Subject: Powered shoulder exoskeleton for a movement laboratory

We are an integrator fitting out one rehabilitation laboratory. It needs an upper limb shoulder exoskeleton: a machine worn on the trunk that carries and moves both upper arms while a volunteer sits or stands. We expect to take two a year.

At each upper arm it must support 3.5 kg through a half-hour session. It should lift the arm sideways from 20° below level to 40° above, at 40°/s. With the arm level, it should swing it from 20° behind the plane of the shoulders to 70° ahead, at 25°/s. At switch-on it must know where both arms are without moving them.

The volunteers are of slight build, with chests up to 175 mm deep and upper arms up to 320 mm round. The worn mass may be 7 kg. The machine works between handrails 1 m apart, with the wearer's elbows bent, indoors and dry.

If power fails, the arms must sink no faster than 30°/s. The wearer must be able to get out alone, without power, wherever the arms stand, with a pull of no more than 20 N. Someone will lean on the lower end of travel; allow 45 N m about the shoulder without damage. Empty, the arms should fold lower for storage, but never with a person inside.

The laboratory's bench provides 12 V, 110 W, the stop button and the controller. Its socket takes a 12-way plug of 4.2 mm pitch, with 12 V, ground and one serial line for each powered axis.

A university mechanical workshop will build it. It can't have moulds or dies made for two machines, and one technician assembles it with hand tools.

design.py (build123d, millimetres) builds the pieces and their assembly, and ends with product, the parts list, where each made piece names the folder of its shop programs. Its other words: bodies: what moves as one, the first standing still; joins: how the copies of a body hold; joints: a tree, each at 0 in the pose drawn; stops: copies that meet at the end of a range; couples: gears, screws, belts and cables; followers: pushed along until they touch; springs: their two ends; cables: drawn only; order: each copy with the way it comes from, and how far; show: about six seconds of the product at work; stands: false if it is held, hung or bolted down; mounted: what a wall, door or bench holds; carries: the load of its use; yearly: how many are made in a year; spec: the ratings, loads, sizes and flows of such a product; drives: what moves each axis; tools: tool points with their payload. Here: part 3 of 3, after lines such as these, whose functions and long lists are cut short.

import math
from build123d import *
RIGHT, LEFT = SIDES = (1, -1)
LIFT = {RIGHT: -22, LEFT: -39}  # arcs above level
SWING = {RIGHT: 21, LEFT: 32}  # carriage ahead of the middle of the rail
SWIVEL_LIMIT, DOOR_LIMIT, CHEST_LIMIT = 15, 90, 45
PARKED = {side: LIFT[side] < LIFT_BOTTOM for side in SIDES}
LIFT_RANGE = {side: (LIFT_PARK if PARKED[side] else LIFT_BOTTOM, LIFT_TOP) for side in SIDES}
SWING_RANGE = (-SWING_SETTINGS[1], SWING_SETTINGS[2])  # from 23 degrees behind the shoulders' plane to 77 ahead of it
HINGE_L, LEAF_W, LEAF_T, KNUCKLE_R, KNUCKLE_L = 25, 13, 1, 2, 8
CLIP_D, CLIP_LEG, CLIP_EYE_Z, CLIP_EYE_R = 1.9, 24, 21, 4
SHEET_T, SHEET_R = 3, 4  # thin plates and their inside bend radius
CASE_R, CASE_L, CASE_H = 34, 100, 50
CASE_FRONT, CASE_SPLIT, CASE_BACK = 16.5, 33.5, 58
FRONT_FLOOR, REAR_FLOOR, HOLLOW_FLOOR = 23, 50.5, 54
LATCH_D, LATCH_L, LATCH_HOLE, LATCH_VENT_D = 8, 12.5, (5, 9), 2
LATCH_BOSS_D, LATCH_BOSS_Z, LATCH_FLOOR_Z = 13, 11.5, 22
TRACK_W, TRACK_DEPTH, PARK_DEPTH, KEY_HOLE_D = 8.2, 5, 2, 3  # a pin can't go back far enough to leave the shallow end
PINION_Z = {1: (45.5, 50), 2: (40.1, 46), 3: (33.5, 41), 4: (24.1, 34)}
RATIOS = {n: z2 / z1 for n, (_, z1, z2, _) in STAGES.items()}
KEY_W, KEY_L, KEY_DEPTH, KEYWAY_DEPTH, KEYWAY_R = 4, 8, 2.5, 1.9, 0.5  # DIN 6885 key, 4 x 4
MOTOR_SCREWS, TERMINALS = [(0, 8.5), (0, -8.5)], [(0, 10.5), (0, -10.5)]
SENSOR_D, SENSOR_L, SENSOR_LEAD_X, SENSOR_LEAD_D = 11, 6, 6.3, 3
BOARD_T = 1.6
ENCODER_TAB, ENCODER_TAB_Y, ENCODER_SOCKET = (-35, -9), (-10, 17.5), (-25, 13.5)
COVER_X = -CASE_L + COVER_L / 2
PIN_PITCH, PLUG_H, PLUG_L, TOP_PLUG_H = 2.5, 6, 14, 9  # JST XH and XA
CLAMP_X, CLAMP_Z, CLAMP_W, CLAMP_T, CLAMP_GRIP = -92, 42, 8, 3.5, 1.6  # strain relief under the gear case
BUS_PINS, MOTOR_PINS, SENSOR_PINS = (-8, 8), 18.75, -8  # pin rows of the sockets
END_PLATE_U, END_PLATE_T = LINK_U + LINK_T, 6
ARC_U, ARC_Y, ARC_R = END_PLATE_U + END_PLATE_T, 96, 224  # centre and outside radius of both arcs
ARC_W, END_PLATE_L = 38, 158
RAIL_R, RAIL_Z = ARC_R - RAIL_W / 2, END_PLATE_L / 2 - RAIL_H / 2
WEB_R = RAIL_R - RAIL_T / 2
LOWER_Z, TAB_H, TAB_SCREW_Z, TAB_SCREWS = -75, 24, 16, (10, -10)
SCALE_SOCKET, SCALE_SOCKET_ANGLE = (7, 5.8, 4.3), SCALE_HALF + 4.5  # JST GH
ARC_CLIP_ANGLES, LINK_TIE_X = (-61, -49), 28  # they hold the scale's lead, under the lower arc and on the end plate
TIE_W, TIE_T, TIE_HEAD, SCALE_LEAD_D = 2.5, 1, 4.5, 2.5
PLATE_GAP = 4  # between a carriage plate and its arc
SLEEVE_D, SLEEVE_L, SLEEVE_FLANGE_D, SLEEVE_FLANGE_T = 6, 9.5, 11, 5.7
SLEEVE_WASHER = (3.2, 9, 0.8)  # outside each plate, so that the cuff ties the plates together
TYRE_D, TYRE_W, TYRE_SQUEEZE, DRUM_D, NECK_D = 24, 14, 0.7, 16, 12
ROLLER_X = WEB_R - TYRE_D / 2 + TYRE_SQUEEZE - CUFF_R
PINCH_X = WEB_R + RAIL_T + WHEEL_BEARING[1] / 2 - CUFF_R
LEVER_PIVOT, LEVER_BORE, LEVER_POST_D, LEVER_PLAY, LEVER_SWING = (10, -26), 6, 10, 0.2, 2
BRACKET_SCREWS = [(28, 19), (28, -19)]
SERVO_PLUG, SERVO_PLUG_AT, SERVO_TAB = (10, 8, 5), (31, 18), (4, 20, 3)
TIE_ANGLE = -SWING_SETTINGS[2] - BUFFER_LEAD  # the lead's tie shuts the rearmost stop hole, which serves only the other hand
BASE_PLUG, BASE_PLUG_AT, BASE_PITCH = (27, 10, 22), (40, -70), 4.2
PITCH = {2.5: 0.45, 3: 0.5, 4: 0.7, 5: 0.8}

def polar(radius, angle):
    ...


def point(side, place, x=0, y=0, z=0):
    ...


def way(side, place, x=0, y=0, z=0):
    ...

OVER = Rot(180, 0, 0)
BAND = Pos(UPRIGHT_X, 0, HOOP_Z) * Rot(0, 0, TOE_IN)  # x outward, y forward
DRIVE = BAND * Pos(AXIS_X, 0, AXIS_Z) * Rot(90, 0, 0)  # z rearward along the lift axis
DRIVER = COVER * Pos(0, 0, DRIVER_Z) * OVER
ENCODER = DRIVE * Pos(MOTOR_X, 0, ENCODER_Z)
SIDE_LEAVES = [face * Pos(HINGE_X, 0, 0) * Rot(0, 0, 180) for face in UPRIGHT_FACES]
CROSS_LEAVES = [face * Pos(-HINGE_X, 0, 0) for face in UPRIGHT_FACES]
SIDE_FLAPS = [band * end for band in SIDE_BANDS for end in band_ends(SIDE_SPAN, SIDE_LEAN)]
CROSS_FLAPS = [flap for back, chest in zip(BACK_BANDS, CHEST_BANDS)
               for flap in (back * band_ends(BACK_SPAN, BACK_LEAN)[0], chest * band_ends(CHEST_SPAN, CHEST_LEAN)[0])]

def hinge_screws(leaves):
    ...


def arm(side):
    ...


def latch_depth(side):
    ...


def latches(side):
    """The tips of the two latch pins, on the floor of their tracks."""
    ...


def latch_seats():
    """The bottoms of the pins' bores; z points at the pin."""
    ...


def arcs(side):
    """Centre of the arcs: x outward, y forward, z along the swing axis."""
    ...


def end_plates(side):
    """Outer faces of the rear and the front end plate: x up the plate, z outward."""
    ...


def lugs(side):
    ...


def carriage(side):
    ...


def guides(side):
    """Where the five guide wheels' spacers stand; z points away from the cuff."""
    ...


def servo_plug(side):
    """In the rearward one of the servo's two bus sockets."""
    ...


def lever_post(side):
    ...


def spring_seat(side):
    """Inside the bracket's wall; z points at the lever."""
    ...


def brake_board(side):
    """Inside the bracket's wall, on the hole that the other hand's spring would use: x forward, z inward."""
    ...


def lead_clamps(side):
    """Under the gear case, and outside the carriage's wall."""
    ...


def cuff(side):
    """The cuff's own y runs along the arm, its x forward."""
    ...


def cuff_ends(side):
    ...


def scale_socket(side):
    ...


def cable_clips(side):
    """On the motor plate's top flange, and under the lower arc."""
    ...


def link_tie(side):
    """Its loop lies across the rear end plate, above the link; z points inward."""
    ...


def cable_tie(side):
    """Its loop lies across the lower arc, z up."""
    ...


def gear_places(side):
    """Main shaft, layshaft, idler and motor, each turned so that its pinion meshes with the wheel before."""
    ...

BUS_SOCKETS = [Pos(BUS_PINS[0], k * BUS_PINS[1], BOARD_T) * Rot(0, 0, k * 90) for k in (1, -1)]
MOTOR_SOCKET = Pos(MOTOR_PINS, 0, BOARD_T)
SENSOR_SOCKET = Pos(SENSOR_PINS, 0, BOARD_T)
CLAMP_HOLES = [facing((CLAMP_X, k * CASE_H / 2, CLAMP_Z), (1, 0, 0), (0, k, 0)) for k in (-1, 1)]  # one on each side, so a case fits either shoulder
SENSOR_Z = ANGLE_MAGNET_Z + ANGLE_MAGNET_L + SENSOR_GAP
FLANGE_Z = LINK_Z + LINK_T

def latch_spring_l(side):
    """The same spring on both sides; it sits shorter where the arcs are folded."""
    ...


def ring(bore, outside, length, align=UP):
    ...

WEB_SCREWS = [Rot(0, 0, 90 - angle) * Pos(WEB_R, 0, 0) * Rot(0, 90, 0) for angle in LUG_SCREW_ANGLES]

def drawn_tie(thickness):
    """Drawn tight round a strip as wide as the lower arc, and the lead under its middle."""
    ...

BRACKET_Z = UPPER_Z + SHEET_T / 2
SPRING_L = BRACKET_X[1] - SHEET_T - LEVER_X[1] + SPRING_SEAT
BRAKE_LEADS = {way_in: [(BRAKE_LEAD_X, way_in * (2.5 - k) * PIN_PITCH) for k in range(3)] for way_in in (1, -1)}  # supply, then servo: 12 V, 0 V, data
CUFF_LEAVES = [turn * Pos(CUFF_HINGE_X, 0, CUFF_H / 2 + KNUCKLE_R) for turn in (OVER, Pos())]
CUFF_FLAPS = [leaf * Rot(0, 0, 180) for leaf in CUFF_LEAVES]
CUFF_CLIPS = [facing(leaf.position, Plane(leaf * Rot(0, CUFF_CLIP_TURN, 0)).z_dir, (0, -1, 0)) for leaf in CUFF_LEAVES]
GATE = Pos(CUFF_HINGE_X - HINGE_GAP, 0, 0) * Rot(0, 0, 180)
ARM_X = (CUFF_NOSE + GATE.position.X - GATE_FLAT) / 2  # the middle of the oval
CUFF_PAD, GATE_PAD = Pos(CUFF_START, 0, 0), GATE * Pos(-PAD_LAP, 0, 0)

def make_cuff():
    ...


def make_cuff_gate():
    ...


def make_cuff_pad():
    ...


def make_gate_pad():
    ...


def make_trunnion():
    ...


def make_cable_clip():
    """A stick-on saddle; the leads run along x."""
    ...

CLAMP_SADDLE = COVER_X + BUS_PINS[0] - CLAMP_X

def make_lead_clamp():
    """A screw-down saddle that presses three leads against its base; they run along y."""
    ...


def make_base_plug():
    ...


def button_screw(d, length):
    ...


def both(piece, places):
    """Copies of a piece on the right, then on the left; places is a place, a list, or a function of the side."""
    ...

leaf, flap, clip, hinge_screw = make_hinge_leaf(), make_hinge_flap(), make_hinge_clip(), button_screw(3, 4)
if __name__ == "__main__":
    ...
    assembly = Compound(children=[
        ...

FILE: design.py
        *both(make_cuff(), cuff),  # Cuff
        *both(make_cuff_pad(), lambda s: cuff(s) * CUFF_PAD),  # Cuff pad
        *both(make_cuff_gate(), lambda s: cuff(s) * GATE),  # Cuff gate
        *both(make_gate_pad(), lambda s: cuff(s) * GATE_PAD),  # Gate pad
        *both(leaf, lambda s: [cuff(s) * place for place in CUFF_LEAVES]),  # Cuff hinge leaf
        *both(flap, lambda s: [cuff(s) * place for place in CUFF_FLAPS]),  # Cuff hinge flap
        *both(clip, lambda s: [cuff(s) * place for place in CUFF_CLIPS]),  # Cuff hinge clip
        *both(hinge_screw, lambda s: [cuff(s) * place for place in hinge_screws(CUFF_LEAVES)]),  # Cuff leaf screw
        *both(hinge_screw, lambda s: [cuff(s) * place for place in hinge_screws(CUFF_FLAPS)]),  # Cuff flap screw
        *both(make_trunnion(), cuff_ends),  # Trunnion
        *both(ring(*SLEEVE_WASHER), lambda s: [end * Pos(0, 0, SLEEVE_L) for end in cuff_ends(s)]),  # Trunnion washer
        *both(button_screw(3, 14), lambda s: [end * Pos(0, 0, SLEEVE_L + SLEEVE_WASHER[2]) for end in cuff_ends(s)]),  # Trunnion screw
        *both(make_lead_clamp(), lead_clamps),  # Lead clamp
        *both(button_screw(3, 8), DRIVE * CLAMP_HOLES[0] * Pos(0, 0, CLAMP_T)),  # Clamp screw
        *both(make_cable_clip(), cable_clips),  # Cable clip
        *both(drawn_tie(SHEET_T), cable_tie),  # Cable tie
        *both(drawn_tie(END_PLATE_T), link_tie),  # Link tie
        Pos(*BASE_PLUG_AT) * make_base_plug(),  # Base plug-1
    ])


# ================================================================ product
NAME = {RIGHT: "right", LEFT: "left"}
BARE, BLACK, STEEL = "aluminium", "black plastic", "steel"
FLAT_BAR, SHEET, PLATE, ACETAL, GEAR_STEEL, BRASS = "aluminium 6063-T6", "aluminium 5052-H32", "aluminium 6061-T6", "acetal (POM)", "alloy steel 42CrMo4", "brass C360"
MADE = {
    (FLAT_BAR, BARE): ["Back band", "Chest band", "Side band", "Rail", "Cuff", "Cuff gate"],
    (SHEET, BARE): ["Right motor plate", "Left motor plate", "Right rear link", "Left rear link", "Front link", "Lower arc", "Window bracket"],
    # at 50 N m a shoulder band has 200 MPa at the motor plate's screws, and yields at 240
    (PLATE, BARE): ["Right shoulder band", "Left shoulder band", "Nut plate", "End plate", "Upper plate", "Under plate", "Rail lug", "Post", "Wheel spacer",
                    "Pinch lever"],
    (PLATE, "black anodised"): ["Front case"],
    (ACETAL, BLACK): ["Rear case"],
    (ACETAL, "white plastic"): ["Guide wheel"],
    (GEAR_STEEL, STEEL): ["Output shaft", "Output wheel", "Main shaft", "Third wheel", "Layshaft", "Second wheel", "Motor pinion"],
    ("stainless steel 303", "stainless steel"): ["Stop pin", "Latch pin", "Pivot sleeve"],
    (BRASS, "brass"): ["Idler pinion", "First wheel", "Roller", "Trunnion", "Lever post"],
    ("spring steel", STEEL): ["Pinch spring", "Right latch spring", "Left latch spring"],
    ("PA12", BLACK): ["Cover"],
    ("rubber NR", "#8a6428 rubber"): ["Tyre"],  # 70 Shore A
    ("rubber NBR", "black rubber"): ["Buffer"],  # 90 Shore A
    ("foam", "dark grey foam"): ["Cuff pad", "Gate pad"],
    ("FR4", "green plastic"): ["Right encoder board", "Left encoder board", "Driver board", "Scale board", "Brake board"],
}
STANDARD = {
    "ISO7380 M3x4": ["Cross leaf screw", "Cross flap screw", "Side leaf screw", "Side flap screw", "Cuff leaf screw", "Cuff flap screw"],
    "ISO7380 M3x6": ["Servo screw", "Lever screw"], "ISO7380 M3x8": ["Clamp screw", "Spigot screw"],
    "ISO7380 M3x10": ["Flange screw"], "ISO7380 M3x14": ["Trunnion screw"], "ISO7380 M3x16": ["Brake screw"],
    "ISO7380 M4x8": ["Tab screw"], "ISO7380 M4x10": ["Stop screw", "Lever post screw"],
    "ISO7380 M4x12": ["Foot screw", "Bracket screw", "Front link screw"], "ISO7380 M4x18": ["Rear link screw"],
    "ISO7380 M5x12": ["Rail screw", "Post screw"], "ISO7380 M5x14": ["Lug screw"], "ISO7380 M5x20": ["Axle screw"], "ISO7380 M5x25": ["Pivot screw"],
    "ISO4762 M2.5x8": ["Motor screw"], "ISO4762 M3x30": ["Case screw", "Cover screw"], "ISO10642 M3x6": ["Upright screw"], "ISO10642 M4x10": ["Hub screw"],
    "ISO4026 M3x3": ["Set screw"], "TAPPING 2.2x6.5": ["Board screw"], "TAPPING 2.9x6.5": ["Port screw"], "INSERT M3x5.7": ["Insert"],
    "ISO2338 3x10": ["Dowel", "Foot dowel"], "ISO2338 5x14": ["Pinch axle"], "MAGNET 10x3": ["Scale magnet"],
    "ISO10511 M3": ["Spigot nut", "Brake nut"], "ISO10511 M4": ["Bracket nut"], "ISO7040 M5": ["Pivot nut", "Axle nut"],
    "BEARING 6901": ["Output bearing inner ring", "Output bearing outer ring"],
    "BEARING 698": ["Tail bearing inner ring", "Tail bearing outer ring"],
    "BEARING 6802": ["Pivot bearing inner ring", "Pivot bearing outer ring"],
    "BEARING 625": ["Guide bearing inner ring", "Guide bearing outer ring", "Pinch bearing inner ring", "Pinch bearing outer ring"],
}
MOTOR_UNIT = "brushed DC motor 29 x 45, 12 V 15 W, 30 mN m at 4800 rpm, 1.6 A, rear shaft"
SERVO_UNIT = "serial bus servo 32 x 50 x 40, 12 V 2.2 A, 0.4 N m rated, 1.8 N m stall, 97 rpm, multi-turn with encoder and current limit"
BUSH_UNIT = ("PTFE-lined bronze flanged bush 5 x 7 x 5", "bronze", "phosphor bronze", 0.9)
CLIP_UNIT = ("hairpin cotter clip 1.9 x 50, legs closed with 5 N", "zinc steel", "spring steel", 2.4)
STEEL_HINGE = ("loose-pin butt hinge 25 x 26, zinc plated", "zinc steel", "steel DC01")
WASHER_UNIT = ("large washer ISO 7093, 3.2 x 9 x 0.8", "zinc steel", "steel DC01", 0.3)
CLIPS, TIES = ("Cross hinge clip", "Side hinge clip", "Cuff hinge clip"), ("Cable tie", "Link tie")
UNITS = {  # what it is sold as, finish, material, grams
    "Cross hinge leaf": ("loose-pin butt hinge 25 x 26, brass", "brass", "brass C260", 3.6),
    "Cross hinge flap": ("loose-pin butt hinge 25 x 26, brass", "brass", "brass C260", 2.9),
    **dict.fromkeys(("Side hinge leaf", "Cuff hinge leaf"), (*STEEL_HINGE, 3.4)),
    **dict.fromkeys(("Side hinge flap", "Cuff hinge flap"), (*STEEL_HINGE, 2.7)),
    **dict.fromkeys(CLIPS, CLIP_UNIT),
    **dict.fromkeys(("Front bush", "Rear bush", "Roller bush"), BUSH_UNIT),
    **dict.fromkeys(("Trunnion washer", "Lever washer"), WASHER_UNIT),
    "Pivot washer": ("extra large washer ISO 7094, 5.5 x 18 x 2", "zinc steel", "steel DC01", 3.6),
    "Key": ("parallel key DIN 6885 A 4 x 4 x 8", STEEL, "steel C45", 0.9),
    "Tolerance ring": ("torque-limiting tolerance ring 8 x 9 x 3, slips at 0.4 N m", "stainless steel", "stainless spring steel 301", 0.1),
    "Motor stator": (MOTOR_UNIT, "black paint", "steel DC01", 100),
    "Motor rotor": (MOTOR_UNIT, STEEL, "steel C45", 45),
    "Encoder magnet": ("ferrite encoder magnet ring 14 x 2.3 x 3, 6 poles", BLACK, "ferrite", 1.7),
    "Angle magnet": ("diametric neodymium magnet 6 x 4", "chrome", "neodymium", 0.8),
    "Angle sensor": ("potted absolute magnetic angle sensor AS5600, 11 x 6, 5 V, analogue output, with lead", BLACK, "PA6-GF30", 1),
    "Solder bead": ("tin solder, one joint", "chrome", "tin", 0.2),
    "Sensor socket": ("JST XH 3-way top-entry header with keyed plug, 3 A", "white plastic", "PA6", 0.7),
    "Encoder socket": ("JST XA 6-way top-entry header with latching plug, 3 A", "white plastic", "PA6", 1.2),
    "Motor socket": ("JST XA 6-way side-entry header with latching plug, 3 A", "white plastic", "PA6", 1.3),
    "Bus socket": ("JST XH 4-way side-entry header with keyed plug, 3 A", "white plastic", "PA6", 1),
    "Servo case": (SERVO_UNIT, BLACK, "PA6-GF30", 58),
    "Servo output": (SERVO_UNIT, STEEL, "steel C45", 8),
    "Servo plug": ("keyed 3-way servo bus plug, 3 A", "white plastic", "PA6", 0.4),
    "Scale socket": ("JST GH 2-way side-entry header with latching plug, 1 A", "white plastic", "PA6", 0.2),
    "Lead clamp": ("screw-down flat cable clamp for three 1.8 mm leads", BLACK, "PA6", 0.6),
    "Cable clip": ("self-adhesive cable clamp 12 x 14", BLACK, "PA6", 0.5),
    **dict.fromkeys(TIES, ("cable tie 2.5 x 140", BLACK, "PA6", 0.3)),
    "Base plug": ("12-way latching power plug, 4.2 pitch, 9 A", BLACK, "PA6", 8),
}


def pieces():
    listed = {name: {"folder": name.lower().replace(" ", "_"), "material": material, "finish": finish}
              for (material, finish), names in MADE.items() for name in names}
    listed |= {name: {"bought": size} | ({"finish": "zinc steel"} if "screw" in name else {}) for size, names in STANDARD.items() for name in names}
    listed |= {name: dict(zip(("bought", "finish", "material", "grams"), unit)) for name, unit in UNITS.items()}
    for name in (*CLIPS, *TIES):
        listed[name]["flexible"] = True
    listed["Motor stator"]["threads"] = [{"male": False, "d": 2.5, "pitch": PITCH[2.5], "from": [x, y, 0], "to": [x, y, 5.5]} for x, y in MOTOR_SCREWS]
    return listed

PER_SIDE = {
    2: ["Side band", "Flange screw", "Dowel", "Foot dowel", "Front bush", "Rear bush", "Motor screw", "Solder bead", "Bus socket", "Latch pin", "Latch spring",
        "End plate", "Rail lug", "Stop pin", "Stop screw", "Buffer", "Post screw", "Bracket screw", "Bracket nut", "Trunnion", "Trunnion washer",
        "Trunnion screw", "Cuff hinge leaf", "Cuff hinge flap", "Cuff hinge clip", "Lead clamp"],
    3: ["Cable clip"],
    4: ["Cross hinge leaf", "Cross hinge flap", "Cross hinge clip", "Side hinge leaf", "Side hinge flap", "Side hinge clip",
        "Foot screw", "Case screw", "Cover screw", "Board screw", "Hub screw", "Rear link screw", "Front link screw", "Tab screw", "Servo screw",
        "Rail screw", "Lug screw", "Cuff leaf screw", "Cuff flap screw"],
    5: ["Guide wheel", "Guide bearing inner ring", "Guide bearing outer ring", "Wheel spacer", "Axle screw", "Axle nut", "Insert"],
    6: ["Upright screw"],
    8: ["Cross leaf screw", "Cross flap screw", "Side leaf screw", "Side flap screw"],
}
COUNT = {name: count for count, names in PER_SIDE.items() for name in names}
HANDED = ("Shoulder band", "Motor plate", "Encoder board", "Rear link", "Latch spring")


def one(side, name, index=0):
    """The name of a side's copy of a piece."""
    if name in HANDED:
        return f"{NAME[side].capitalize()} {name.lower()}-{index + 1}"
    return f"{name}-{(side == LEFT) * COUNT.get(name, 1) + index + 1}"


def every(side, *names):
    return [one(side, name, i) for name in names for i in range(COUNT.get(name, 1))]


def some(side, name, indices):
    return [one(side, name, i) for i in indices]


def named(side, word):
    return f"{NAME[side]} {word}"


TRAIN = {4: ("main shaft", "Main shaft", "Output wheel"), 3: ("layshaft", "Layshaft", "Third wheel"),
         2: ("idler", "Idler pinion", "Second wheel"), 1: ("rotor", "Motor pinion", "First wheel")}  # body, its pinion, the wheel that this drives
DOORS, CLIP_PULL = ("lower", "upper"), CLIP_LEG + HINGE_L / 2 + 1
GATE_PULL, LATCH_PUSH = 2 * KNUCKLE_R + 1, LATCH_FLOOR_Z - FLANGE_Z - LATCH_L + TRACK_DEPTH  # until the knuckles part; until a pin is at the end of its bore
PAYLOAD = 3.5  # kg at each cuff


def bodies(side):
    groups = {
        "arcs": every(side, "Output shaft", "Angle magnet", "Key", "Output wheel", "Output bearing inner ring", "Tail bearing inner ring", "Rear link", "Hub screw",
                      "Nut plate", "Front link", "Pivot bearing outer ring", "End plate", "Rear link screw", "Front link screw", "Rail", "Rail lug",
                      "Rail screw", "Lug screw", "Lower arc", "Tab screw", "Stop pin", "Stop screw", "Buffer", "Scale board", "Scale socket", *TIES),
        "main shaft": every(side, "Main shaft", "Third wheel"),
        "layshaft": every(side, "Layshaft", "Second wheel"),
        "idler": every(side, "Idler pinion", "Tolerance ring", "First wheel"),
        "rotor": every(side, "Motor rotor", "Motor pinion", "Encoder magnet"),
        "carriage": every(side, "Upper plate", "Under plate", "Scale magnet", "Post", "Post screw", "Window bracket", "Bracket screw", "Bracket nut",
                          "Guide bearing inner ring", "Wheel spacer", "Axle screw", "Axle nut", "Servo case", "Servo screw", "Servo plug", "Roller bush",
                          "Lever post", "Lever post screw", "Lever washer", "Lever screw", "Spigot screw", "Spigot nut", "Pinch spring",
                          "Brake board", "Brake screw", "Brake nut"),
        "lever": every(side, "Pinch lever", "Pinch axle", "Pinch bearing inner ring"),
        "pinch roller": every(side, "Pinch bearing outer ring"),
        "roller": every(side, "Servo output", "Roller", "Tyre", "Set screw"),
        "cuff": every(side, "Cuff", "Cuff pad", "Trunnion", "Trunnion washer", "Trunnion screw", "Cuff hinge leaf", "Cuff leaf screw"),
        "gate": every(side, "Cuff gate", "Gate pad", "Cuff hinge flap", "Cuff flap screw"),
    }
    groups["arcs"] += some(side, "Cable clip", (1, 2))
    groups["carriage"].append(one(side, "Lead clamp", 1))
    for i in range(COUNT["Latch pin"]):
        groups[f"latch {i + 1}"] = [one(side, "Latch pin", i)]
    for i in range(COUNT["Guide wheel"]):
        groups[f"guide {i + 1}"] = [one(side, "Guide wheel", i), one(side, "Guide bearing outer ring", i)]
    for i, level in enumerate(DOORS):
        groups[f"{level} side band"] = [one(side, "Side band", i), *some(side, "Side hinge flap", (2 * i, 2 * i + 1)), *some(side, "Side flap screw", range(4 * i, 4 * i + 4))]
        groups[f"{level} front clip"] = [one(side, "Side hinge clip", 2 * i + 1)]
        groups[f"{level} gate clip"] = [one(side, "Cuff hinge clip", i)]
    return {named(side, word): copies for word, copies in groups.items()}


def chest_bodies():
    groups = {}
    for i, level in enumerate(DOORS):
        k = 2 * i + 1
        groups[f"{level} chest band"] = [f"Chest band-{i + 1}", *(copy for side in SIDES for copy in (
            one(side, "Cross hinge flap", k), *some(side, "Cross flap screw", (2 * k, 2 * k + 1))))]
        groups[f"{level} chest clip"] = [one(LEFT, "Cross hinge clip", k)]
    return groups


def joins(side):
    """Screws in metal that have no lock nut are set with medium threadlocker, which is not listed"""
    def pair(a, b, how, i=0, k=0):
        return [one(side, a, i), one(side, b, k), how]

    return [
        *[pair("Cross hinge clip", "Cross hinge leaf", "snap", i, i) for i in (range(4) if side == RIGHT else (0, 2))],
        *[pair("Side hinge clip", "Side hinge leaf", "snap", i, i) for i in (0, 2)],
        *[pair(small, big, "press", i) for small, big in (("Front bush", "Front case"), ("Rear bush", "Rear case"), ("Dowel", "Front case"),
                                                         ("Foot dowel", "Front case")) for i in (0, 1)],
        *[pair("Insert", "Rear case", "press", i) for i in range(COUNT["Insert"])],
        pair("Angle sensor", "Rear case", "press"), pair("Angle magnet", "Output shaft", "glue"), pair("Sensor socket", "Driver board", "solder"),
        pair("Pinch axle", "Pinch lever", "press"), pair("Pinch bearing inner ring", "Pinch axle", "press"),
        pair("Output bearing outer ring", "Front case", "press"), pair("Tail bearing outer ring", "Rear case", "press"),
        pair("Output bearing inner ring", "Output shaft", "press"),
        pair("Output wheel", "Output shaft", "press"), pair("Third wheel", "Main shaft", "press"), pair("Second wheel", "Layshaft", "press"),
        pair("Tolerance ring", "Idler pinion", "press"), pair("First wheel", "Tolerance ring", "press"),
        pair("Motor pinion", "Motor rotor", "press"), pair("Encoder magnet", "Motor rotor", "glue"),
        pair("Encoder board", "Motor stator", "solder"), pair("Encoder socket", "Encoder board", "solder"), pair("Motor socket", "Driver board", "solder"),
        *[pair(name, board, "solder", i) for name, board in (("Bus socket", "Driver board"), ("Solder bead", "Encoder board")) for i in (0, 1)],
        pair("Pivot bearing outer ring", "Front link", "glue"), pair("Roller bush", "Upper plate", "press"), pair("Scale magnet", "Under plate", "glue"),
        pair("Scale board", "Lower arc", "glue"), pair("Scale socket", "Scale board", "solder"),
        *[pair("Guide bearing outer ring", "Guide wheel", "press", i, i) for i in range(COUNT["Guide wheel"])],
        pair("Servo plug", "Servo case", "press"),  # pushed in by hand and held by its friction lock
        pair("Tyre", "Roller", "glue"), *[pair("Buffer", "Stop pin", "glue", i, i) for i in range(COUNT["Buffer"])],
        pair("Cuff pad", "Cuff", "glue"), pair("Gate pad", "Cuff gate", "glue"), pair("Cable tie", "Lower arc", "tie"), pair("Link tie", "End plate", "tie"),
        *[pair("Cable clip", base, "glue", i) for i, base in enumerate(("Motor plate", *["Lower arc"] * len(ARC_CLIP_ANGLES)))],
    ]


def joints(side):
    def hinge(name, on, moves, place, **more):
        return {"name": named(side, name), "type": "hinge", "on": "cage" if on == "cage" else named(side, on), "moves": named(side, moves),
                "at": point(side, place), "axis": way(side, place, z=side), **more}

    def slide(name, on, moves, place, travel, **more):
        return hinge(name, on, moves, place, range=travel, **more) | {"type": "slide", "axis": way(side, place, z=1)}

    drop = TRACK_DEPTH - latch_depth(side)
    listed = [
        hinge("lift", "cage", "arcs", DRIVE * Pos(0, 0, FRONT_FLOOR), range=[end - LIFT[side] for end in LIFT_RANGE[side]]),
        hinge("swing", "arcs", "carriage", arcs(side), range=[end - SWING[side] for end in SWING_RANGE]),
        hinge("swivel", "carriage", "cuff", cuff(side), range=[-SWIVEL_LIMIT, SWIVEL_LIMIT], holds_by="hand"),
        hinge("roller", "carriage", "roller", carriage(side) * Pos(ROLLER_X, 0, RAIL_Z)),
        *[hinge(word, "cage", word, gear_places(side)[stage] * Pos(0, 0, PINION_Z[stage][1])) for stage, (word, _, _) in TRAIN.items()],
        *[hinge(f"guide {i + 1}", "carriage", f"guide {i + 1}", g * Pos(0, 0, PLATE_GAP + SHEET_T / 2)) for i, g in enumerate(guides(side))],
        hinge("pinch", "carriage", "lever", lever_post(side) * Pos(0, 0, RAIL_Z - BRACKET_Z), range=[-LEVER_SWING, LEVER_SWING]),
        hinge("pinch roller", "lever", "pinch roller", carriage(side) * Pos(PINCH_X, 0, RAIL_Z)),
        *[slide(f"latch {i + 1}", "cage", f"latch {i + 1}", place, [-drop, LATCH_PUSH - drop]) for i, place in enumerate(latches(side))],
        # the release cord draws both clips, in any pose and without power, and the gate comes off rearward
        *[slide(f"{level} gate clip", "cuff", f"{level} gate clip", cuff(side) * CUFF_CLIPS[i], [0, CLIP_PULL], comes_out=True,
                holds_by=[one(side, "Cuff hinge clip", i), one(side, "Cuff hinge leaf", i)]) for i, level in enumerate(DOORS)],
        slide("gate", "cuff", "gate", cuff(side) * CUFF_LEAVES[1] * Rot(0, -90, 0), [0, GATE_PULL], comes_out=True,
              holds_by=[one(side, "Cuff hinge clip", 1), one(side, "Cuff hinge flap", 1)],
              after={named(side, f"{level} gate clip"): CLIP_PULL for level in DOORS}),
    ]
    for i, level in enumerate(DOORS):  # with the arcs level, a side band swings open once its front clip is pulled
        listed += [
            slide(f"{level} clip", "cage", f"{level} front clip", Pos(SIDE_LEAVES[2 * i + 1].position), [0, CLIP_PULL], comes_out=True,
                  holds_by=[one(side, "Side hinge clip", 2 * i + 1), one(side, "Side hinge leaf", 2 * i + 1)]),
            hinge(f"{level} door", "cage", f"{level} side band", Pos(SIDE_LEAVES[2 * i].position) * OVER, range=[0, DOOR_LIMIT], holds_by="hand",
                  after={named(side, "lift"): -LIFT[side], named(side, f"{level} clip"): CLIP_PULL}),
        ]
    return listed


def chest_joints():
    """The wearer pulls the chest bands' two left clips, and the cage opens like a vest, wherever the arcs stand."""
    listed = []
    for i, level in enumerate(DOORS):
        k, clip = 2 * i + 1, f"{level} chest clip"
        listed += [
            {"name": clip, "type": "slide", "on": "cage", "moves": clip, "at": point(LEFT, CROSS_LEAVES[k]), "axis": [0, 0, 1], "range": [0, CLIP_PULL],
             "comes_out": True, "holds_by": [one(LEFT, "Cross hinge clip", k), one(LEFT, "Cross hinge leaf", k)]},
            {"name": f"{level} chest door", "type": "hinge", "on": "cage", "moves": f"{level} chest band", "at": point(RIGHT, CROSS_LEAVES[k]),
             "axis": [0, 0, -1], "range": [0, CHEST_LIMIT], "holds_by": "hand", "after": {clip: CLIP_PULL}},
        ]
    return listed


def springs(side):
    def spring(copy, on, pushes, place, length):
        return {"copy": copy, "from": [on, point(side, place)], "to": [named(side, pushes), point(side, place, z=length)]}

    return [spring(one(side, "Pinch spring"), named(side, "carriage"), "lever", spring_seat(side), SPRING_L),
            *[spring(one(side, "Latch spring", i), "cage", f"latch {i + 1}", place, latch_spring_l(side)) for i, place in enumerate(latch_seats())]]


def followers(side):
    return [{"joint": named(side, "pinch"), "between": every(side, "Pinch bearing outer ring", "Rail"), "toward": 1},
            *[{"joint": named(side, f"latch {i + 1}"), "between": [latch_pin, one(side, "Rear link")], "toward": -1}
              for i, latch_pin in enumerate(every(side, "Latch pin")) if PARKED[side]]]


def stops(side):
    def stop(joint, angle, a, b):
        return {"joint": named(side, joint), "at": angle, "between": [a, b]}

    latched = [stop(f"latch {i + 1}", 0, latch_pin, one(side, "Rear link")) for i, latch_pin in enumerate(every(side, "Latch pin")) if not PARKED[side]]
    return latched + [step for i, k in enumerate((-1, 1)) for step in (
        stop("lift", LIFT_RANGE[side][i] - LIFT[side], one(side, "Rear link"), one(side, "Latch pin")),
        stop("swing", SWING_RANGE[i] - SWING[side], one(side, "Under plate"), one(side, "Buffer", i)),
        stop("swivel", k * SWIVEL_LIMIT, one(side, "Cuff"), one(side, "Post")))]


def couples(side):
    listed, drive = [], "lift"
    for stage, (word, pinion, wheel) in TRAIN.items():
        listed.append({"follows": named(side, word), "drive": named(side, drive), "ratio": -RATIOS[stage], "between": [one(side, pinion), one(side, wheel)]})
        drive = word
    return listed + [{"follows": named(side, "roller"), "drive": named(side, "swing"), "friction": True,
                      "ratio": -WEB_R / (TYRE_D / 2 - TYRE_SQUEEZE), "between": every(side, "Tyre", "Rail")}]


def drives(side):
    return [
        # 30 mN m x 574 x 0.8 at 1.6 A; the bridge limits the current to 2.0 A; 4800 rpm / 574
        {"joint": named(side, "lift"), "by": every(side, "Motor stator", "Motor rotor"), "rated": 13.7, "peak": 17, "speed": 50},
        # 0.4 N m x 19.2 x 0.87; the servo is limited to 0.65 N m; 97 rpm / 19.2. Pinched with 113 N, the tyre holds 68 N at a friction of 0.6; the peak asks 51
        {"joint": named(side, "swing"), "by": every(side, "Servo case", "Servo output"), "rated": 6.7, "peak": 11, "speed": 30},
    ]


# ---------------------------------------------------------------- order of assembly
def put(copies, direction=None, travel=40, **more):
    step = {"put": [copies] if isinstance(copies, str) else copies, **more}
    return step | ({"from": direction, "travel": travel} if direction else {})


def group(name, *steps):
    return {"group": name, "steps": list(steps)}


def shoulder_steps(side):
    """A shoulder band with its hinge leaves and motor plate."""
    rear, front = way(side, DRIVE, z=1), way(side, DRIVE, z=-1)
    steps = [put(one(side, "Shoulder band"))]
    for kind in ("Cross", "Side"):
        for face, outward in enumerate((rear, front)):
            steps += [put(some(side, f"{kind} hinge leaf", (face, face + 2)), outward, 20),
                      put(some(side, f"{kind} leaf screw", (2 * face, 2 * face + 1, 2 * face + 4, 2 * face + 5)), outward, 20)]
    return group(named(side, "shoulder"), *steps, put(one(side, "Motor plate"), rear), put(every(side, "Upright screw"), rear, 20))


def band_steps(band, kind, flaps):
    """A hoop band with a flap at each end; flaps: (side, index, place)."""
    steps = [put(band)]
    for side, i, place in flaps:
        steps += [put(one(side, f"{kind} hinge flap", i), way(side, place, z=1), 20), put(some(side, f"{kind} flap screw", (2 * i, 2 * i + 1)), way(side, place, z=1), 20)]
    return group(band.lower(), *steps)


def cage_steps():
    def cross(band, i):
        return band_steps(band, "Cross", [(side, i, CROSS_FLAPS[i]) for side in SIDES])

    steps = [shoulder_steps(RIGHT), put("@right shoulder")]
    for i in (0, 1):
        steps += [cross(f"Back band-{i + 1}", 2 * i), put(f"@back band-{i + 1}", [-1, 0, 0], 60), put(one(RIGHT, "Cross hinge clip", 2 * i), [0, 0, 1], 45)]
    steps += [shoulder_steps(LEFT), put("@left shoulder", [-1, 0, 0], 150), put(some(LEFT, "Cross hinge clip", (0, 2)), [0, 0, 1], 45)]
    for i in (0, 1):
        steps += [cross(f"Chest band-{i + 1}", 2 * i + 1), put(f"@chest band-{i + 1}", [0, 1, 0], 60), put([one(side, "Cross hinge clip", 2 * i + 1) for side in SIDES], [0, 0, 1], 45)]
    for side in SIDES:
        for i in (0, 1):
            band = one(side, "Side band", i)
            steps += [band_steps(band, "Side", [(side, k, SIDE_FLAPS[k]) for k in (2 * i, 2 * i + 1)]), put("@" + band.lower(), way(side, BAND, x=1), 80),
                      put(some(side, "Side hinge clip", (2 * i, 2 * i + 1)), [0, 0, 1], 45)]
    return steps


def drive_steps(side):
    """The back drive is built on the bench, from the front case rearward, and then screwed to its plate."""
    rear, front = way(side, DRIVE, z=1), way(side, DRIVE, z=-1)

    def add_on(name, direction, travel=50):
        return put(every(side, name), direction, travel)

    def cluster(word, pinion, *pressed_on):
        return group(named(side, word), put(one(side, pinion)), *(add_on(name, rear) for name in pressed_on)), put("@" + named(side, word), rear, 50)

    return [
        group(named(side, "drive"),
              put(one(side, "Front case")), put(every(side, "Output bearing inner ring", "Output bearing outer ring"), rear), add_on("Front bush", rear),
              add_on("Dowel", rear), add_on("Foot dowel", front), add_on("Output shaft", front), add_on("Angle magnet", rear),
              put(one(side, "Key"), path=[way(side, arm(side), x=KEY_W), way(side, DRIVE, z=30)]),
              add_on("Output wheel", rear),
              *cluster("main gear", "Main shaft", "Third wheel"), *cluster("lay gear", "Layshaft", "Second wheel"),
              *cluster("idler gear", "Idler pinion", "Tolerance ring", "First wheel"),
              group(named(side, "rear half"), put(one(side, "Rear case")), add_on("Rear bush", front), add_on("Angle sensor", front),
                    put(some(side, "Insert", range(4)), rear), put(one(side, "Insert", 4), [0, 0, -1]),
                    put(every(side, "Tail bearing inner ring", "Tail bearing outer ring"), front),
                    group(named(side, "motor"), put(every(side, "Motor stator", "Motor rotor")), add_on("Motor pinion", front),
                          group(named(side, "encoder"), put(one(side, "Encoder board")), add_on("Encoder socket", rear)),
                          put("@" + named(side, "encoder"), rear), add_on("Solder bead", rear), add_on("Encoder magnet", rear)),
                    put("@" + named(side, "motor"), rear), add_on("Motor screw", front)),
              put("@" + named(side, "rear half"), rear), add_on("Case screw", rear),
              group(named(side, "box"), put(one(side, "Cover")), add_on("Port screw", rear),
                    group(named(side, "driver"), put(one(side, "Driver board")), add_on("Bus socket", front), add_on("Motor socket", front),
                          add_on("Sensor socket", front)),
                    put("@" + named(side, "driver"), front), add_on("Board screw", front)),
              put("@" + named(side, "box"), path=[way(side, DRIVE, z=5), way(side, DRIVE, x=-70)]), add_on("Cover screw", rear),
              put(one(side, "Lead clamp"), [0, 0, -1], 20), add_on("Clamp screw", [0, 0, -1], 20),
              add_on("Latch spring", front), add_on("Latch pin", front), add_on("Rear link", front, 130), add_on("Hub screw", front)),
        put("@" + named(side, "drive"), rear, 70), add_on("Foot screw", front, 20), add_on("Flange screw", way(side, DRIVE, x=-1), 15),
        add_on("Pivot screw", rear, 30), add_on("Pivot sleeve", front),
        group(named(side, "front pivot"), put(one(side, "Front link")), put(every(side, "Pivot bearing inner ring", "Pivot bearing outer ring"), front)),
        put("@" + named(side, "front pivot"), front), add_on("Pivot washer", front), add_on("Pivot nut", front),
    ]


def arc_steps(side):
    """The carriage is built first, the rail is run into it, and the end plates close the arcs."""
    up, down = way(side, carriage(side), z=1), way(side, carriage(side), z=-1)
    inward, out, back = way(side, carriage(side), x=-1), way(side, arcs(side), x=1), way(side, arcs(side), x=-1)

    def add_on(name, direction, travel=40):
        return put(every(side, name), direction, travel)

    def guide(i, outside, inside, wheel_from=None):
        wheel = named(side, f"wheel {i + 1}")
        screw = put(one(side, "Axle screw", i), inside, 25)
        stack = [group(wheel, put(one(side, "Guide wheel", i)), put([one(side, f"Guide bearing {r} ring", i) for r in ("inner", "outer")], outside),
                       put(one(side, "Wheel spacer", i), inside)),
                 put("@" + wheel, wheel_from or outside)]
        return [*(stack + [screw] if wheel_from else [screw] + stack), put(one(side, "Axle nut", i), outside, 25)]

    outward, rearward = way(side, carriage(side), x=1), way(side, carriage(side), y=-1)

    def hinge_halves(half, places):
        return [step for i, place in enumerate(places) for away in [way(side, cuff(side) * place, z=1)] for step in (
            put(one(side, f"Cuff hinge {half}", i), away, 20), put(some(side, f"Cuff {half} screw", (2 * i, 2 * i + 1)), away, 20))]

    steps = [
        put(one(side, "Upper plate")), add_on("Roller bush", up), add_on("Lever post", up), add_on("Lever post screw", down),
        *guide(0, up, down), *guide(1, up, down),
        put(one(side, "Post"), down), put(one(side, "Post screw", 0), up),
        put(one(side, "Under plate"), down), put(one(side, "Post screw", 1), down), add_on("Scale magnet", down),
        *guide(2, down, up), *guide(3, down, up), put(one(side, "Trunnion", 0), path=[way(side, carriage(side), z=-10), way(side, carriage(side), x=-80)]),
        put(one(side, "Trunnion", 1), path=[way(side, carriage(side), z=10), way(side, carriage(side), x=-80)]),
        group(named(side, "padded cuff"), put(one(side, "Cuff")), add_on("Cuff pad", inward, 50), *hinge_halves("leaf", CUFF_LEAVES),
              group(named(side, "padded gate"), put(one(side, "Cuff gate")), add_on("Gate pad", inward, 50), *hinge_halves("flap", CUFF_FLAPS)),
              put("@" + named(side, "padded gate"), rearward), add_on("Cuff hinge clip", outward, 50)),
        put("@" + named(side, "padded cuff"), inward, 90),
        *[put(one(side, name, i), outside, 15) for i, outside in enumerate((up, down)) for name in ("Trunnion washer", "Trunnion screw")],
        group(named(side, "pinch"), put(one(side, "Pinch lever")), put(every(side, "Pinch bearing inner ring", "Pinch bearing outer ring"), inward),
              add_on("Pinch axle", up)),
        put("@" + named(side, "pinch"), up), add_on("Lever washer", up), add_on("Lever screw", up), add_on("Pinch spring", outward),
        group(named(side, "bracket"), put(one(side, "Window bracket")), add_on("Spigot screw", outward), add_on("Spigot nut", inward, 20),
              put(one(side, "Lead clamp", 1), outward), add_on("Brake screw", outward), add_on("Brake board", inward, 20), add_on("Brake nut", inward, 20)),
        put("@" + named(side, "bracket"), outward, 90),
        *[put(one(side, "Bracket nut", i), way(side, carriage(side), y=y), 30) for i, (_, y) in enumerate(BRACKET_SCREWS)], add_on("Bracket screw", down),
        group(named(side, "arm drive"), put(every(side, "Servo case", "Servo output")),
              group(named(side, "drive roller"), put(one(side, "Roller")), add_on("Tyre", up)), put("@" + named(side, "drive roller"), down),
              add_on("Set screw", inward), add_on("Servo plug", rearward)),
        put("@" + named(side, "arm drive"), up, 60), add_on("Servo screw", up, 50),
        put(one(side, "Rail"), inward, 60, turn={"at": point(side, arcs(side)), "axis": way(side, arcs(side), z=side), "angle": SWING[side] - 125}),
        put(one(side, "Lower arc"), path=[way(side, carriage(side), x=-8), way(side, carriage(side), z=-50)]), *guide(4, down, up, inward),
        add_on("Stop pin", up, 20), add_on("Stop screw", down, 20), add_on("Buffer", up, 20),
        group(named(side, "scale"), put(one(side, "Scale board")), add_on("Scale socket", down)), put("@" + named(side, "scale"), down),
    ]
    for i, lug in enumerate(lugs(side)):
        steps += [put(one(side, "Rail lug", i), way(side, lug, y=-1)),
                  *(put(one(side, "Rail screw", 2 * i + k), way(side, lug * hole, z=1)) for k, hole in enumerate(WEB_SCREWS))]
    steps += [add_on("End plate", back), add_on("Lug screw", back), add_on("Tab screw", out, 20)]
    return [group(named(side, "arm"), *steps), put("@" + named(side, "arm"), out, 150), add_on("Front link screw", out, 25),
            add_on("Nut plate", way(side, DRIVE, z=1), 80), add_on("Rear link screw", out, 25),
            *[put(one(side, "Cable clip", i), way(side, clip, z=1), 20) for i, clip in enumerate(cable_clips(side))],
            put(every(side, *TIES), in_place="tied")]


# ---------------------------------------------------------------- cables
# The supply, its fuses, the latching stop button and the PC stay on the bench; so does the socket of the wearer's hold-to-run grip,
#   which has a lead of its own and lies in series with the stop button.
# 12 V rail: isolated bench supply, 110 W, with a shunt clamp for the current that a sinking arm feeds back, through the stop circuit's
#   relay, which cuts all four drives and bleeds their leads to 0 V. Each drive has a red (+) and a black (0 V) lead of AWG 22
#   (0.33 mm2, the largest for a JST XH contact) behind a 3 A fuse: a back drive takes 2.0 A at most, an arm servo 2.2 A.
#   Each driver board has its own 15 V suppressor behind its fuse.
# 5 V rail: a regulator on each driver board, 40 mA, for its controller, the encoder's two Hall latches and the angle sensor.
# Data: a blue lead to each drive, one half-duplex serial bus.
# Back motor: H-bridge DRV8874 on the driver board (0.8 W at its 2.0 A limit), through the brake relay, by the yellow pair to the
#   encoder board, which is soldered to the motor's terminals. The ATtiny reads the current, holds the torque to the wearer's setting,
#   and trips after 3 s over the rated 1.6 A.
# Lift's brake: a transistor output of the ATtiny holds a relay with two 5 A contacts. Without power, at a fault of the bridge or at a trip
#   it drops, takes the motor off the bridge, and each contact puts its own 2.7 ohm resistor across it: 4.1 A in all from no-load speed,
#   2.8 A if one contact fails. 2.95 ohm and 19 mN m/A through 574 : 1 damp with 40 N m s, so the rated arm sinks at 17 degrees a second,
#   or at 25 on one contact. Before each session the ATtiny lets the empty arcs sink, and refuses to run if the encoder shows them too fast.
#   Both plugs of the brake's loop latch.
# Encoder: two inputs of the ATtiny, by the yellow four-core.
# Angle sensor of the lift: an analogue input, by its black three-core. It is absolute, so the lift is never run to a stop to find its zero.
# Scale of the swing: a further analogue input, by the black pair over the drive. Its resistance gives the carriage's place as soon as power
#   comes, at any setting of the stop pins; the servo only counts between two reeds, so the tyre's creep never adds up.
# Arm servo: driver, encoder and current limit inside it; any fault that it reports drops the stop circuit's relay.
# Swing's brake: the servo is fed through the relay on its brake board. Without 12 V that drops and puts 2.2 ohm across the servo, whose motor
#   then feeds the resistor through its bridge's diodes: the rated arm, at its steepest, creeps at under 10 degrees a second.
LEAD_D, LEAD_COLOURS = 1.8, ("#b8323c plastic", "black plastic", "#2c5fa8 plastic")
DRIVE_LEADS = {RIGHT: [(76, -36, 440), (132, -40, 418), (122, -25, 360), (107, -35, 285), (112, -45, 213), (125, -55, 140)],
               LEFT: [(-68, -32, 425), (-62, -45, 356), (-57, -45, 293), (-62, -50, 215), (-42, -55, 115)]}
# from clamp to plug a servo's leads are 1.05 m long; the highest pose asks 0.83, or 0.93 round the arm
SERVO_LEADS = {RIGHT: [(387, 280, 254), (375, 220, 160), (313, 140, 115), (255, 65, 60), (225, -20, 6), (190, -115, 5), (115, -145, 8), (65, -110, 45)],
               LEFT: [(-345, 290, 220), (-330, 220, 110), (-265, 130, 50), (-205, 35, 6), (-155, -70, 5), (-65, -135, 8), (10, -110, 45)]}
CORD_D, CORD_DROP, CORD_TURN_R = 1.5, 265, 38


def cable(d, finish, spots, start, end):
    """spots: (body, point); between its ends a cable passes each point on its way from the one before to the next."""
    points = [Vector(p) for _, p in spots]
    ways = [Vector(start), *((b - a).normalized() + (c - b).normalized() for a, b, c in zip(points, points[1:], points[2:])), Vector(end)]
    return {"d": d, "finish": finish, "through": [[body, list(p), list(w.normalized())] for (body, _), p, w in zip(spots, points, ways)]}


def cables(side):
    moving, slider = named(side, "arcs"), named(side, "carriage")
    mouth, (plug_x, plug_y), plug_top = PLUG_L - 2.5, BASE_PLUG_AT, BASE_PLUG[2]
    lower, upper = (DRIVER * socket * Pos(mouth, 0, PLUG_H / 2) for socket in BUS_SOCKETS)
    (on_plate, *on_arc), on_carriage = cable_clips(side), lead_clamps(side)[1]
    listed = []
    for i, colour in enumerate(LEAD_COLOURS):
        k, pin_x = i - 1, plug_x + (1.5 * side + i - 1) * BASE_PITCH

        def hanging(route, row):
            y = plug_y + row * BASE_PITCH / 2
            return [("cage", (x + 5 * k, y0, z)) for x, y0, z in route] + [("cage", (pin_x, y, plug_top + 20)), ("cage", (pin_x, y, plug_top))]

        x, y = COVER_X + BUS_PINS[0] + side * k * PIN_PITCH, -CASE_H / 2 - LEAD_D / 2
        clamped = [point(side, lower, 0, side * k * PIN_PITCH)]
        clamped += [point(side, DRIVE, x, y - drop, CLAMP_Z + z) for drop, z in ((3, 22), (0, 8), (0, 4), (0, -4), (4, -10), (12, -22))]
        listed.append(cable(LEAD_D, colour, [("cage", p) for p in clamped] + hanging(DRIVE_LEADS[side], -1), (0, 0, -1), (0, 0, -1)))

        def soldered(way_in):
            """From the brake board's back, round the bracket's edge."""
            x, y = BRAKE_LEADS[way_in][i]
            return [point(side, brake_board(side), x, side * y, z) for z in (BOARD_T, -5)]

        x = CLAMP_SADDLE + k * PIN_PITCH
        over = [point(side, on_carriage, *p) for p in ((-8, 10 + k, 17), (5, 17 + 2 * k, 10), (x, 9, 2), (x, 4, LEAD_D / 2), (x, -4, LEAD_D / 2),
                                                       (x + 4, -12, 4), (45, -16 + 2 * k, 10), (95, -35 + 2 * k, 12))]
        listed.append(cable(LEAD_D, colour, [(slider, p) for p in soldered(1) + over] + hanging(SERVO_LEADS[side], 1), way(side, on_carriage, z=1), (0, 0, -1)))
        plug = servo_plug(side) * Pos(k * PIN_PITCH, -SERVO_PLUG[1] / 2, 0)
        over = [point(side, plug, *p) for p in ((0, 0, 0), (3, -13, -3), (20, 3 * k - 24, -13), (41, 3 * k - 22, -23))]
        listed.append(cable(LEAD_D, colour, [(slider, p) for p in over + soldered(-1)[::-1]], way(side, plug, y=-1), way(side, on_carriage, z=-1)))
    driver_end, encoder_end = DRIVER * MOTOR_SOCKET * Pos(mouth, 0, PLUG_H / 2), ENCODER * Pos(*ENCODER_SOCKET, BOARD_T + TOP_PLUG_H)
    for k, d in ((1, 1.8), (-1, 2.2)):
        loop = [(-19, 1 - 5 * k, -20), (-22 - 3 * k, -16, -5), (-24 - 2 * k, -11, 9), (-19 + 2 * k, -3, 18), (-23 + 3 * k, 7, 21)]
        listed.append(cable(d, "#d8d040 plastic", [("cage", point(side, driver_end, 0, 4 * k - 1)), *[("cage", point(side, ENCODER, *p)) for p in loop],
                                                   ("cage", point(side, encoder_end, 3 * k))], way(side, DRIVE, x=1), way(side, DRIVE, z=-1)))
    from_sensor = [(SENSOR_LEAD_X, 0, SENSOR_Z + SENSOR_L), (SENSOR_LEAD_X, 0, CASE_BACK), (5, 8, 65), (-11, 18, 62), (-30, 9, 60), (-42, 4, 60), (-69, 0, 60)]
    listed.append(cable(2, "black rubber", [*(("cage", point(side, DRIVE, *p)) for p in from_sensor), ("cage", point(side, DRIVER * SENSOR_SOCKET, z=TOP_PLUG_H))],
                        way(side, DRIVE, z=1), way(side, DRIVE, x=-2, z=1)))
    route = [("cage", point(side, upper)), *[("cage", point(side, DRIVE, *p)) for p in ((-80, 33, 67), (-80, 35, 35))]]
    route += [("cage", point(side, on_plate, x, 0, 3)) for x in (-8, 8)] + [("cage", point(side, DRIVE, *p)) for p in ((-22, 41, 30), (0, 45, 55))]
    down_plate = ((46, -34, -8), (42, -17, 5), (LINK_TIE_X + 6, -2, 2), (LINK_TIE_X, 0, SCALE_LEAD_D / 2), (LINK_TIE_X - 6, 0, 2), (0, -2, 12), (-40, -18, 22))
    route += [(moving, point(side, end_plates(side)[0], *p)) for p in down_plate]
    round_edge = ((9, -9, 6), (7, -4, -6), (4, 12, -6), (2, 17, -2.5))  # angle behind the tie, outward from the arc's inner edge, above the arc
    route += [(moving, point(side, arcs(side) * Rot(0, 0, TIE_ANGLE - angle), ARC_R - ARC_W + out, 0, LOWER_Z + up)) for angle, out, up in round_edge]
    route += [(moving, point(side, cable_tie(side), z=-SCALE_LEAD_D / 2)), *((moving, point(side, clip, x, 0, 3)) for clip in on_arc for x in (5, -5))]
    route += [(moving, point(side, scale_socket(side), SCALE_SOCKET[0] / 2, 0, SCALE_SOCKET[2] / 2))]
    listed.append(cable(SCALE_LEAD_D, "black rubber", route, (0, 0, 1), way(side, scale_socket(side), x=-1)))
    return listed + [release_cord(side)]


def release_cord(side):
    """A loop of about 1 m from eye to eye of the gate's clips. It is worn round the wrist of the same arm, and stays slack with the elbow straight;
    grasped and pulled, it draws both clips with 14 N"""
    lower, upper = (point(side, cuff(side) * clip, CLIP_EYE_R, 0, CLIP_EYE_Z + CLIP_EYE_R) for clip in CUFF_CLIPS)
    outward = Vector(way(side, cuff(side), y=-1))
    behind_arm = [point(side, cuff(side), *p) for p in ((-26, -40, 55), (-62, -45, 40), (-82, -45, -5))]
    below = Vector(lower) + outward * 15
    middle = below + (0, -28, CORD_TURN_R - CORD_DROP)
    bight = [tuple(middle + (side * k * CORD_D, *polar(CORD_TURN_R, angle))) for k, angle in enumerate(range(-180, 361, 90))] + [tuple(below + (0, 0, -20))]
    spots = [(named(side, "upper gate clip"), upper), *((named(side, "cuff"), p) for p in behind_arm + bight), (named(side, "lower gate clip"), lower)]
    return cable(CORD_D, "black nylon", spots, outward, -outward)


def pose(lift, swing, swivel=0, seconds=1.5):
    move = {}
    for side in SIDES:
        move |= {named(side, "lift"): lift - LIFT[side], named(side, "swing"): swing - SWING[side], named(side, "swivel"): swivel}
    return {"move": move, "seconds": seconds}


def each(part):
    return [item for side in SIDES for item in part(side)]


product = {
    "name": "Upper limb shoulder exoskeleton",
    "yearly": 2,
    "pieces": pieces(),
    "bodies": {"cage": [one(RIGHT, "Shoulder band")], **bodies(RIGHT), **bodies(LEFT), **chest_bodies()},
    "joins": each(joins),
    "joints": each(joints) + chest_joints(),
    "springs": each(springs),
    "followers": each(followers),
    "stops": each(stops),
    "couples": each(couples),
    "drives": each(drives),
    "tools": [{"on": one(side, "Cuff"), "at": point(side, cuff(side), ARM_X), "payload_kg": PAYLOAD} for side in SIDES],  # the arm's weight at the cuff
    "carries": [{"on": [one(side, "Cuff")], "newtons": 10 * PAYLOAD} for side in SIDES],
    "cables": each(cables),
    "order": cage_steps() + each(drive_steps) + each(arc_steps) + [put("Base plug-1", [0, 0, 1])],
    "show": [pose(28, 0), pose(10, 50, 10, 1.7), pose(0, -15, -10, 2.2), pose(-22, 20, 0, 1.2)],
    "stands": False,
    "mounted": [one(side, "Shoulder band") for side in SIDES],  # nothing is bolted down: the bands rest on the wearer's shoulders
    "spec": {"grams": 5500, "volts": 12, "watts": 110},
}
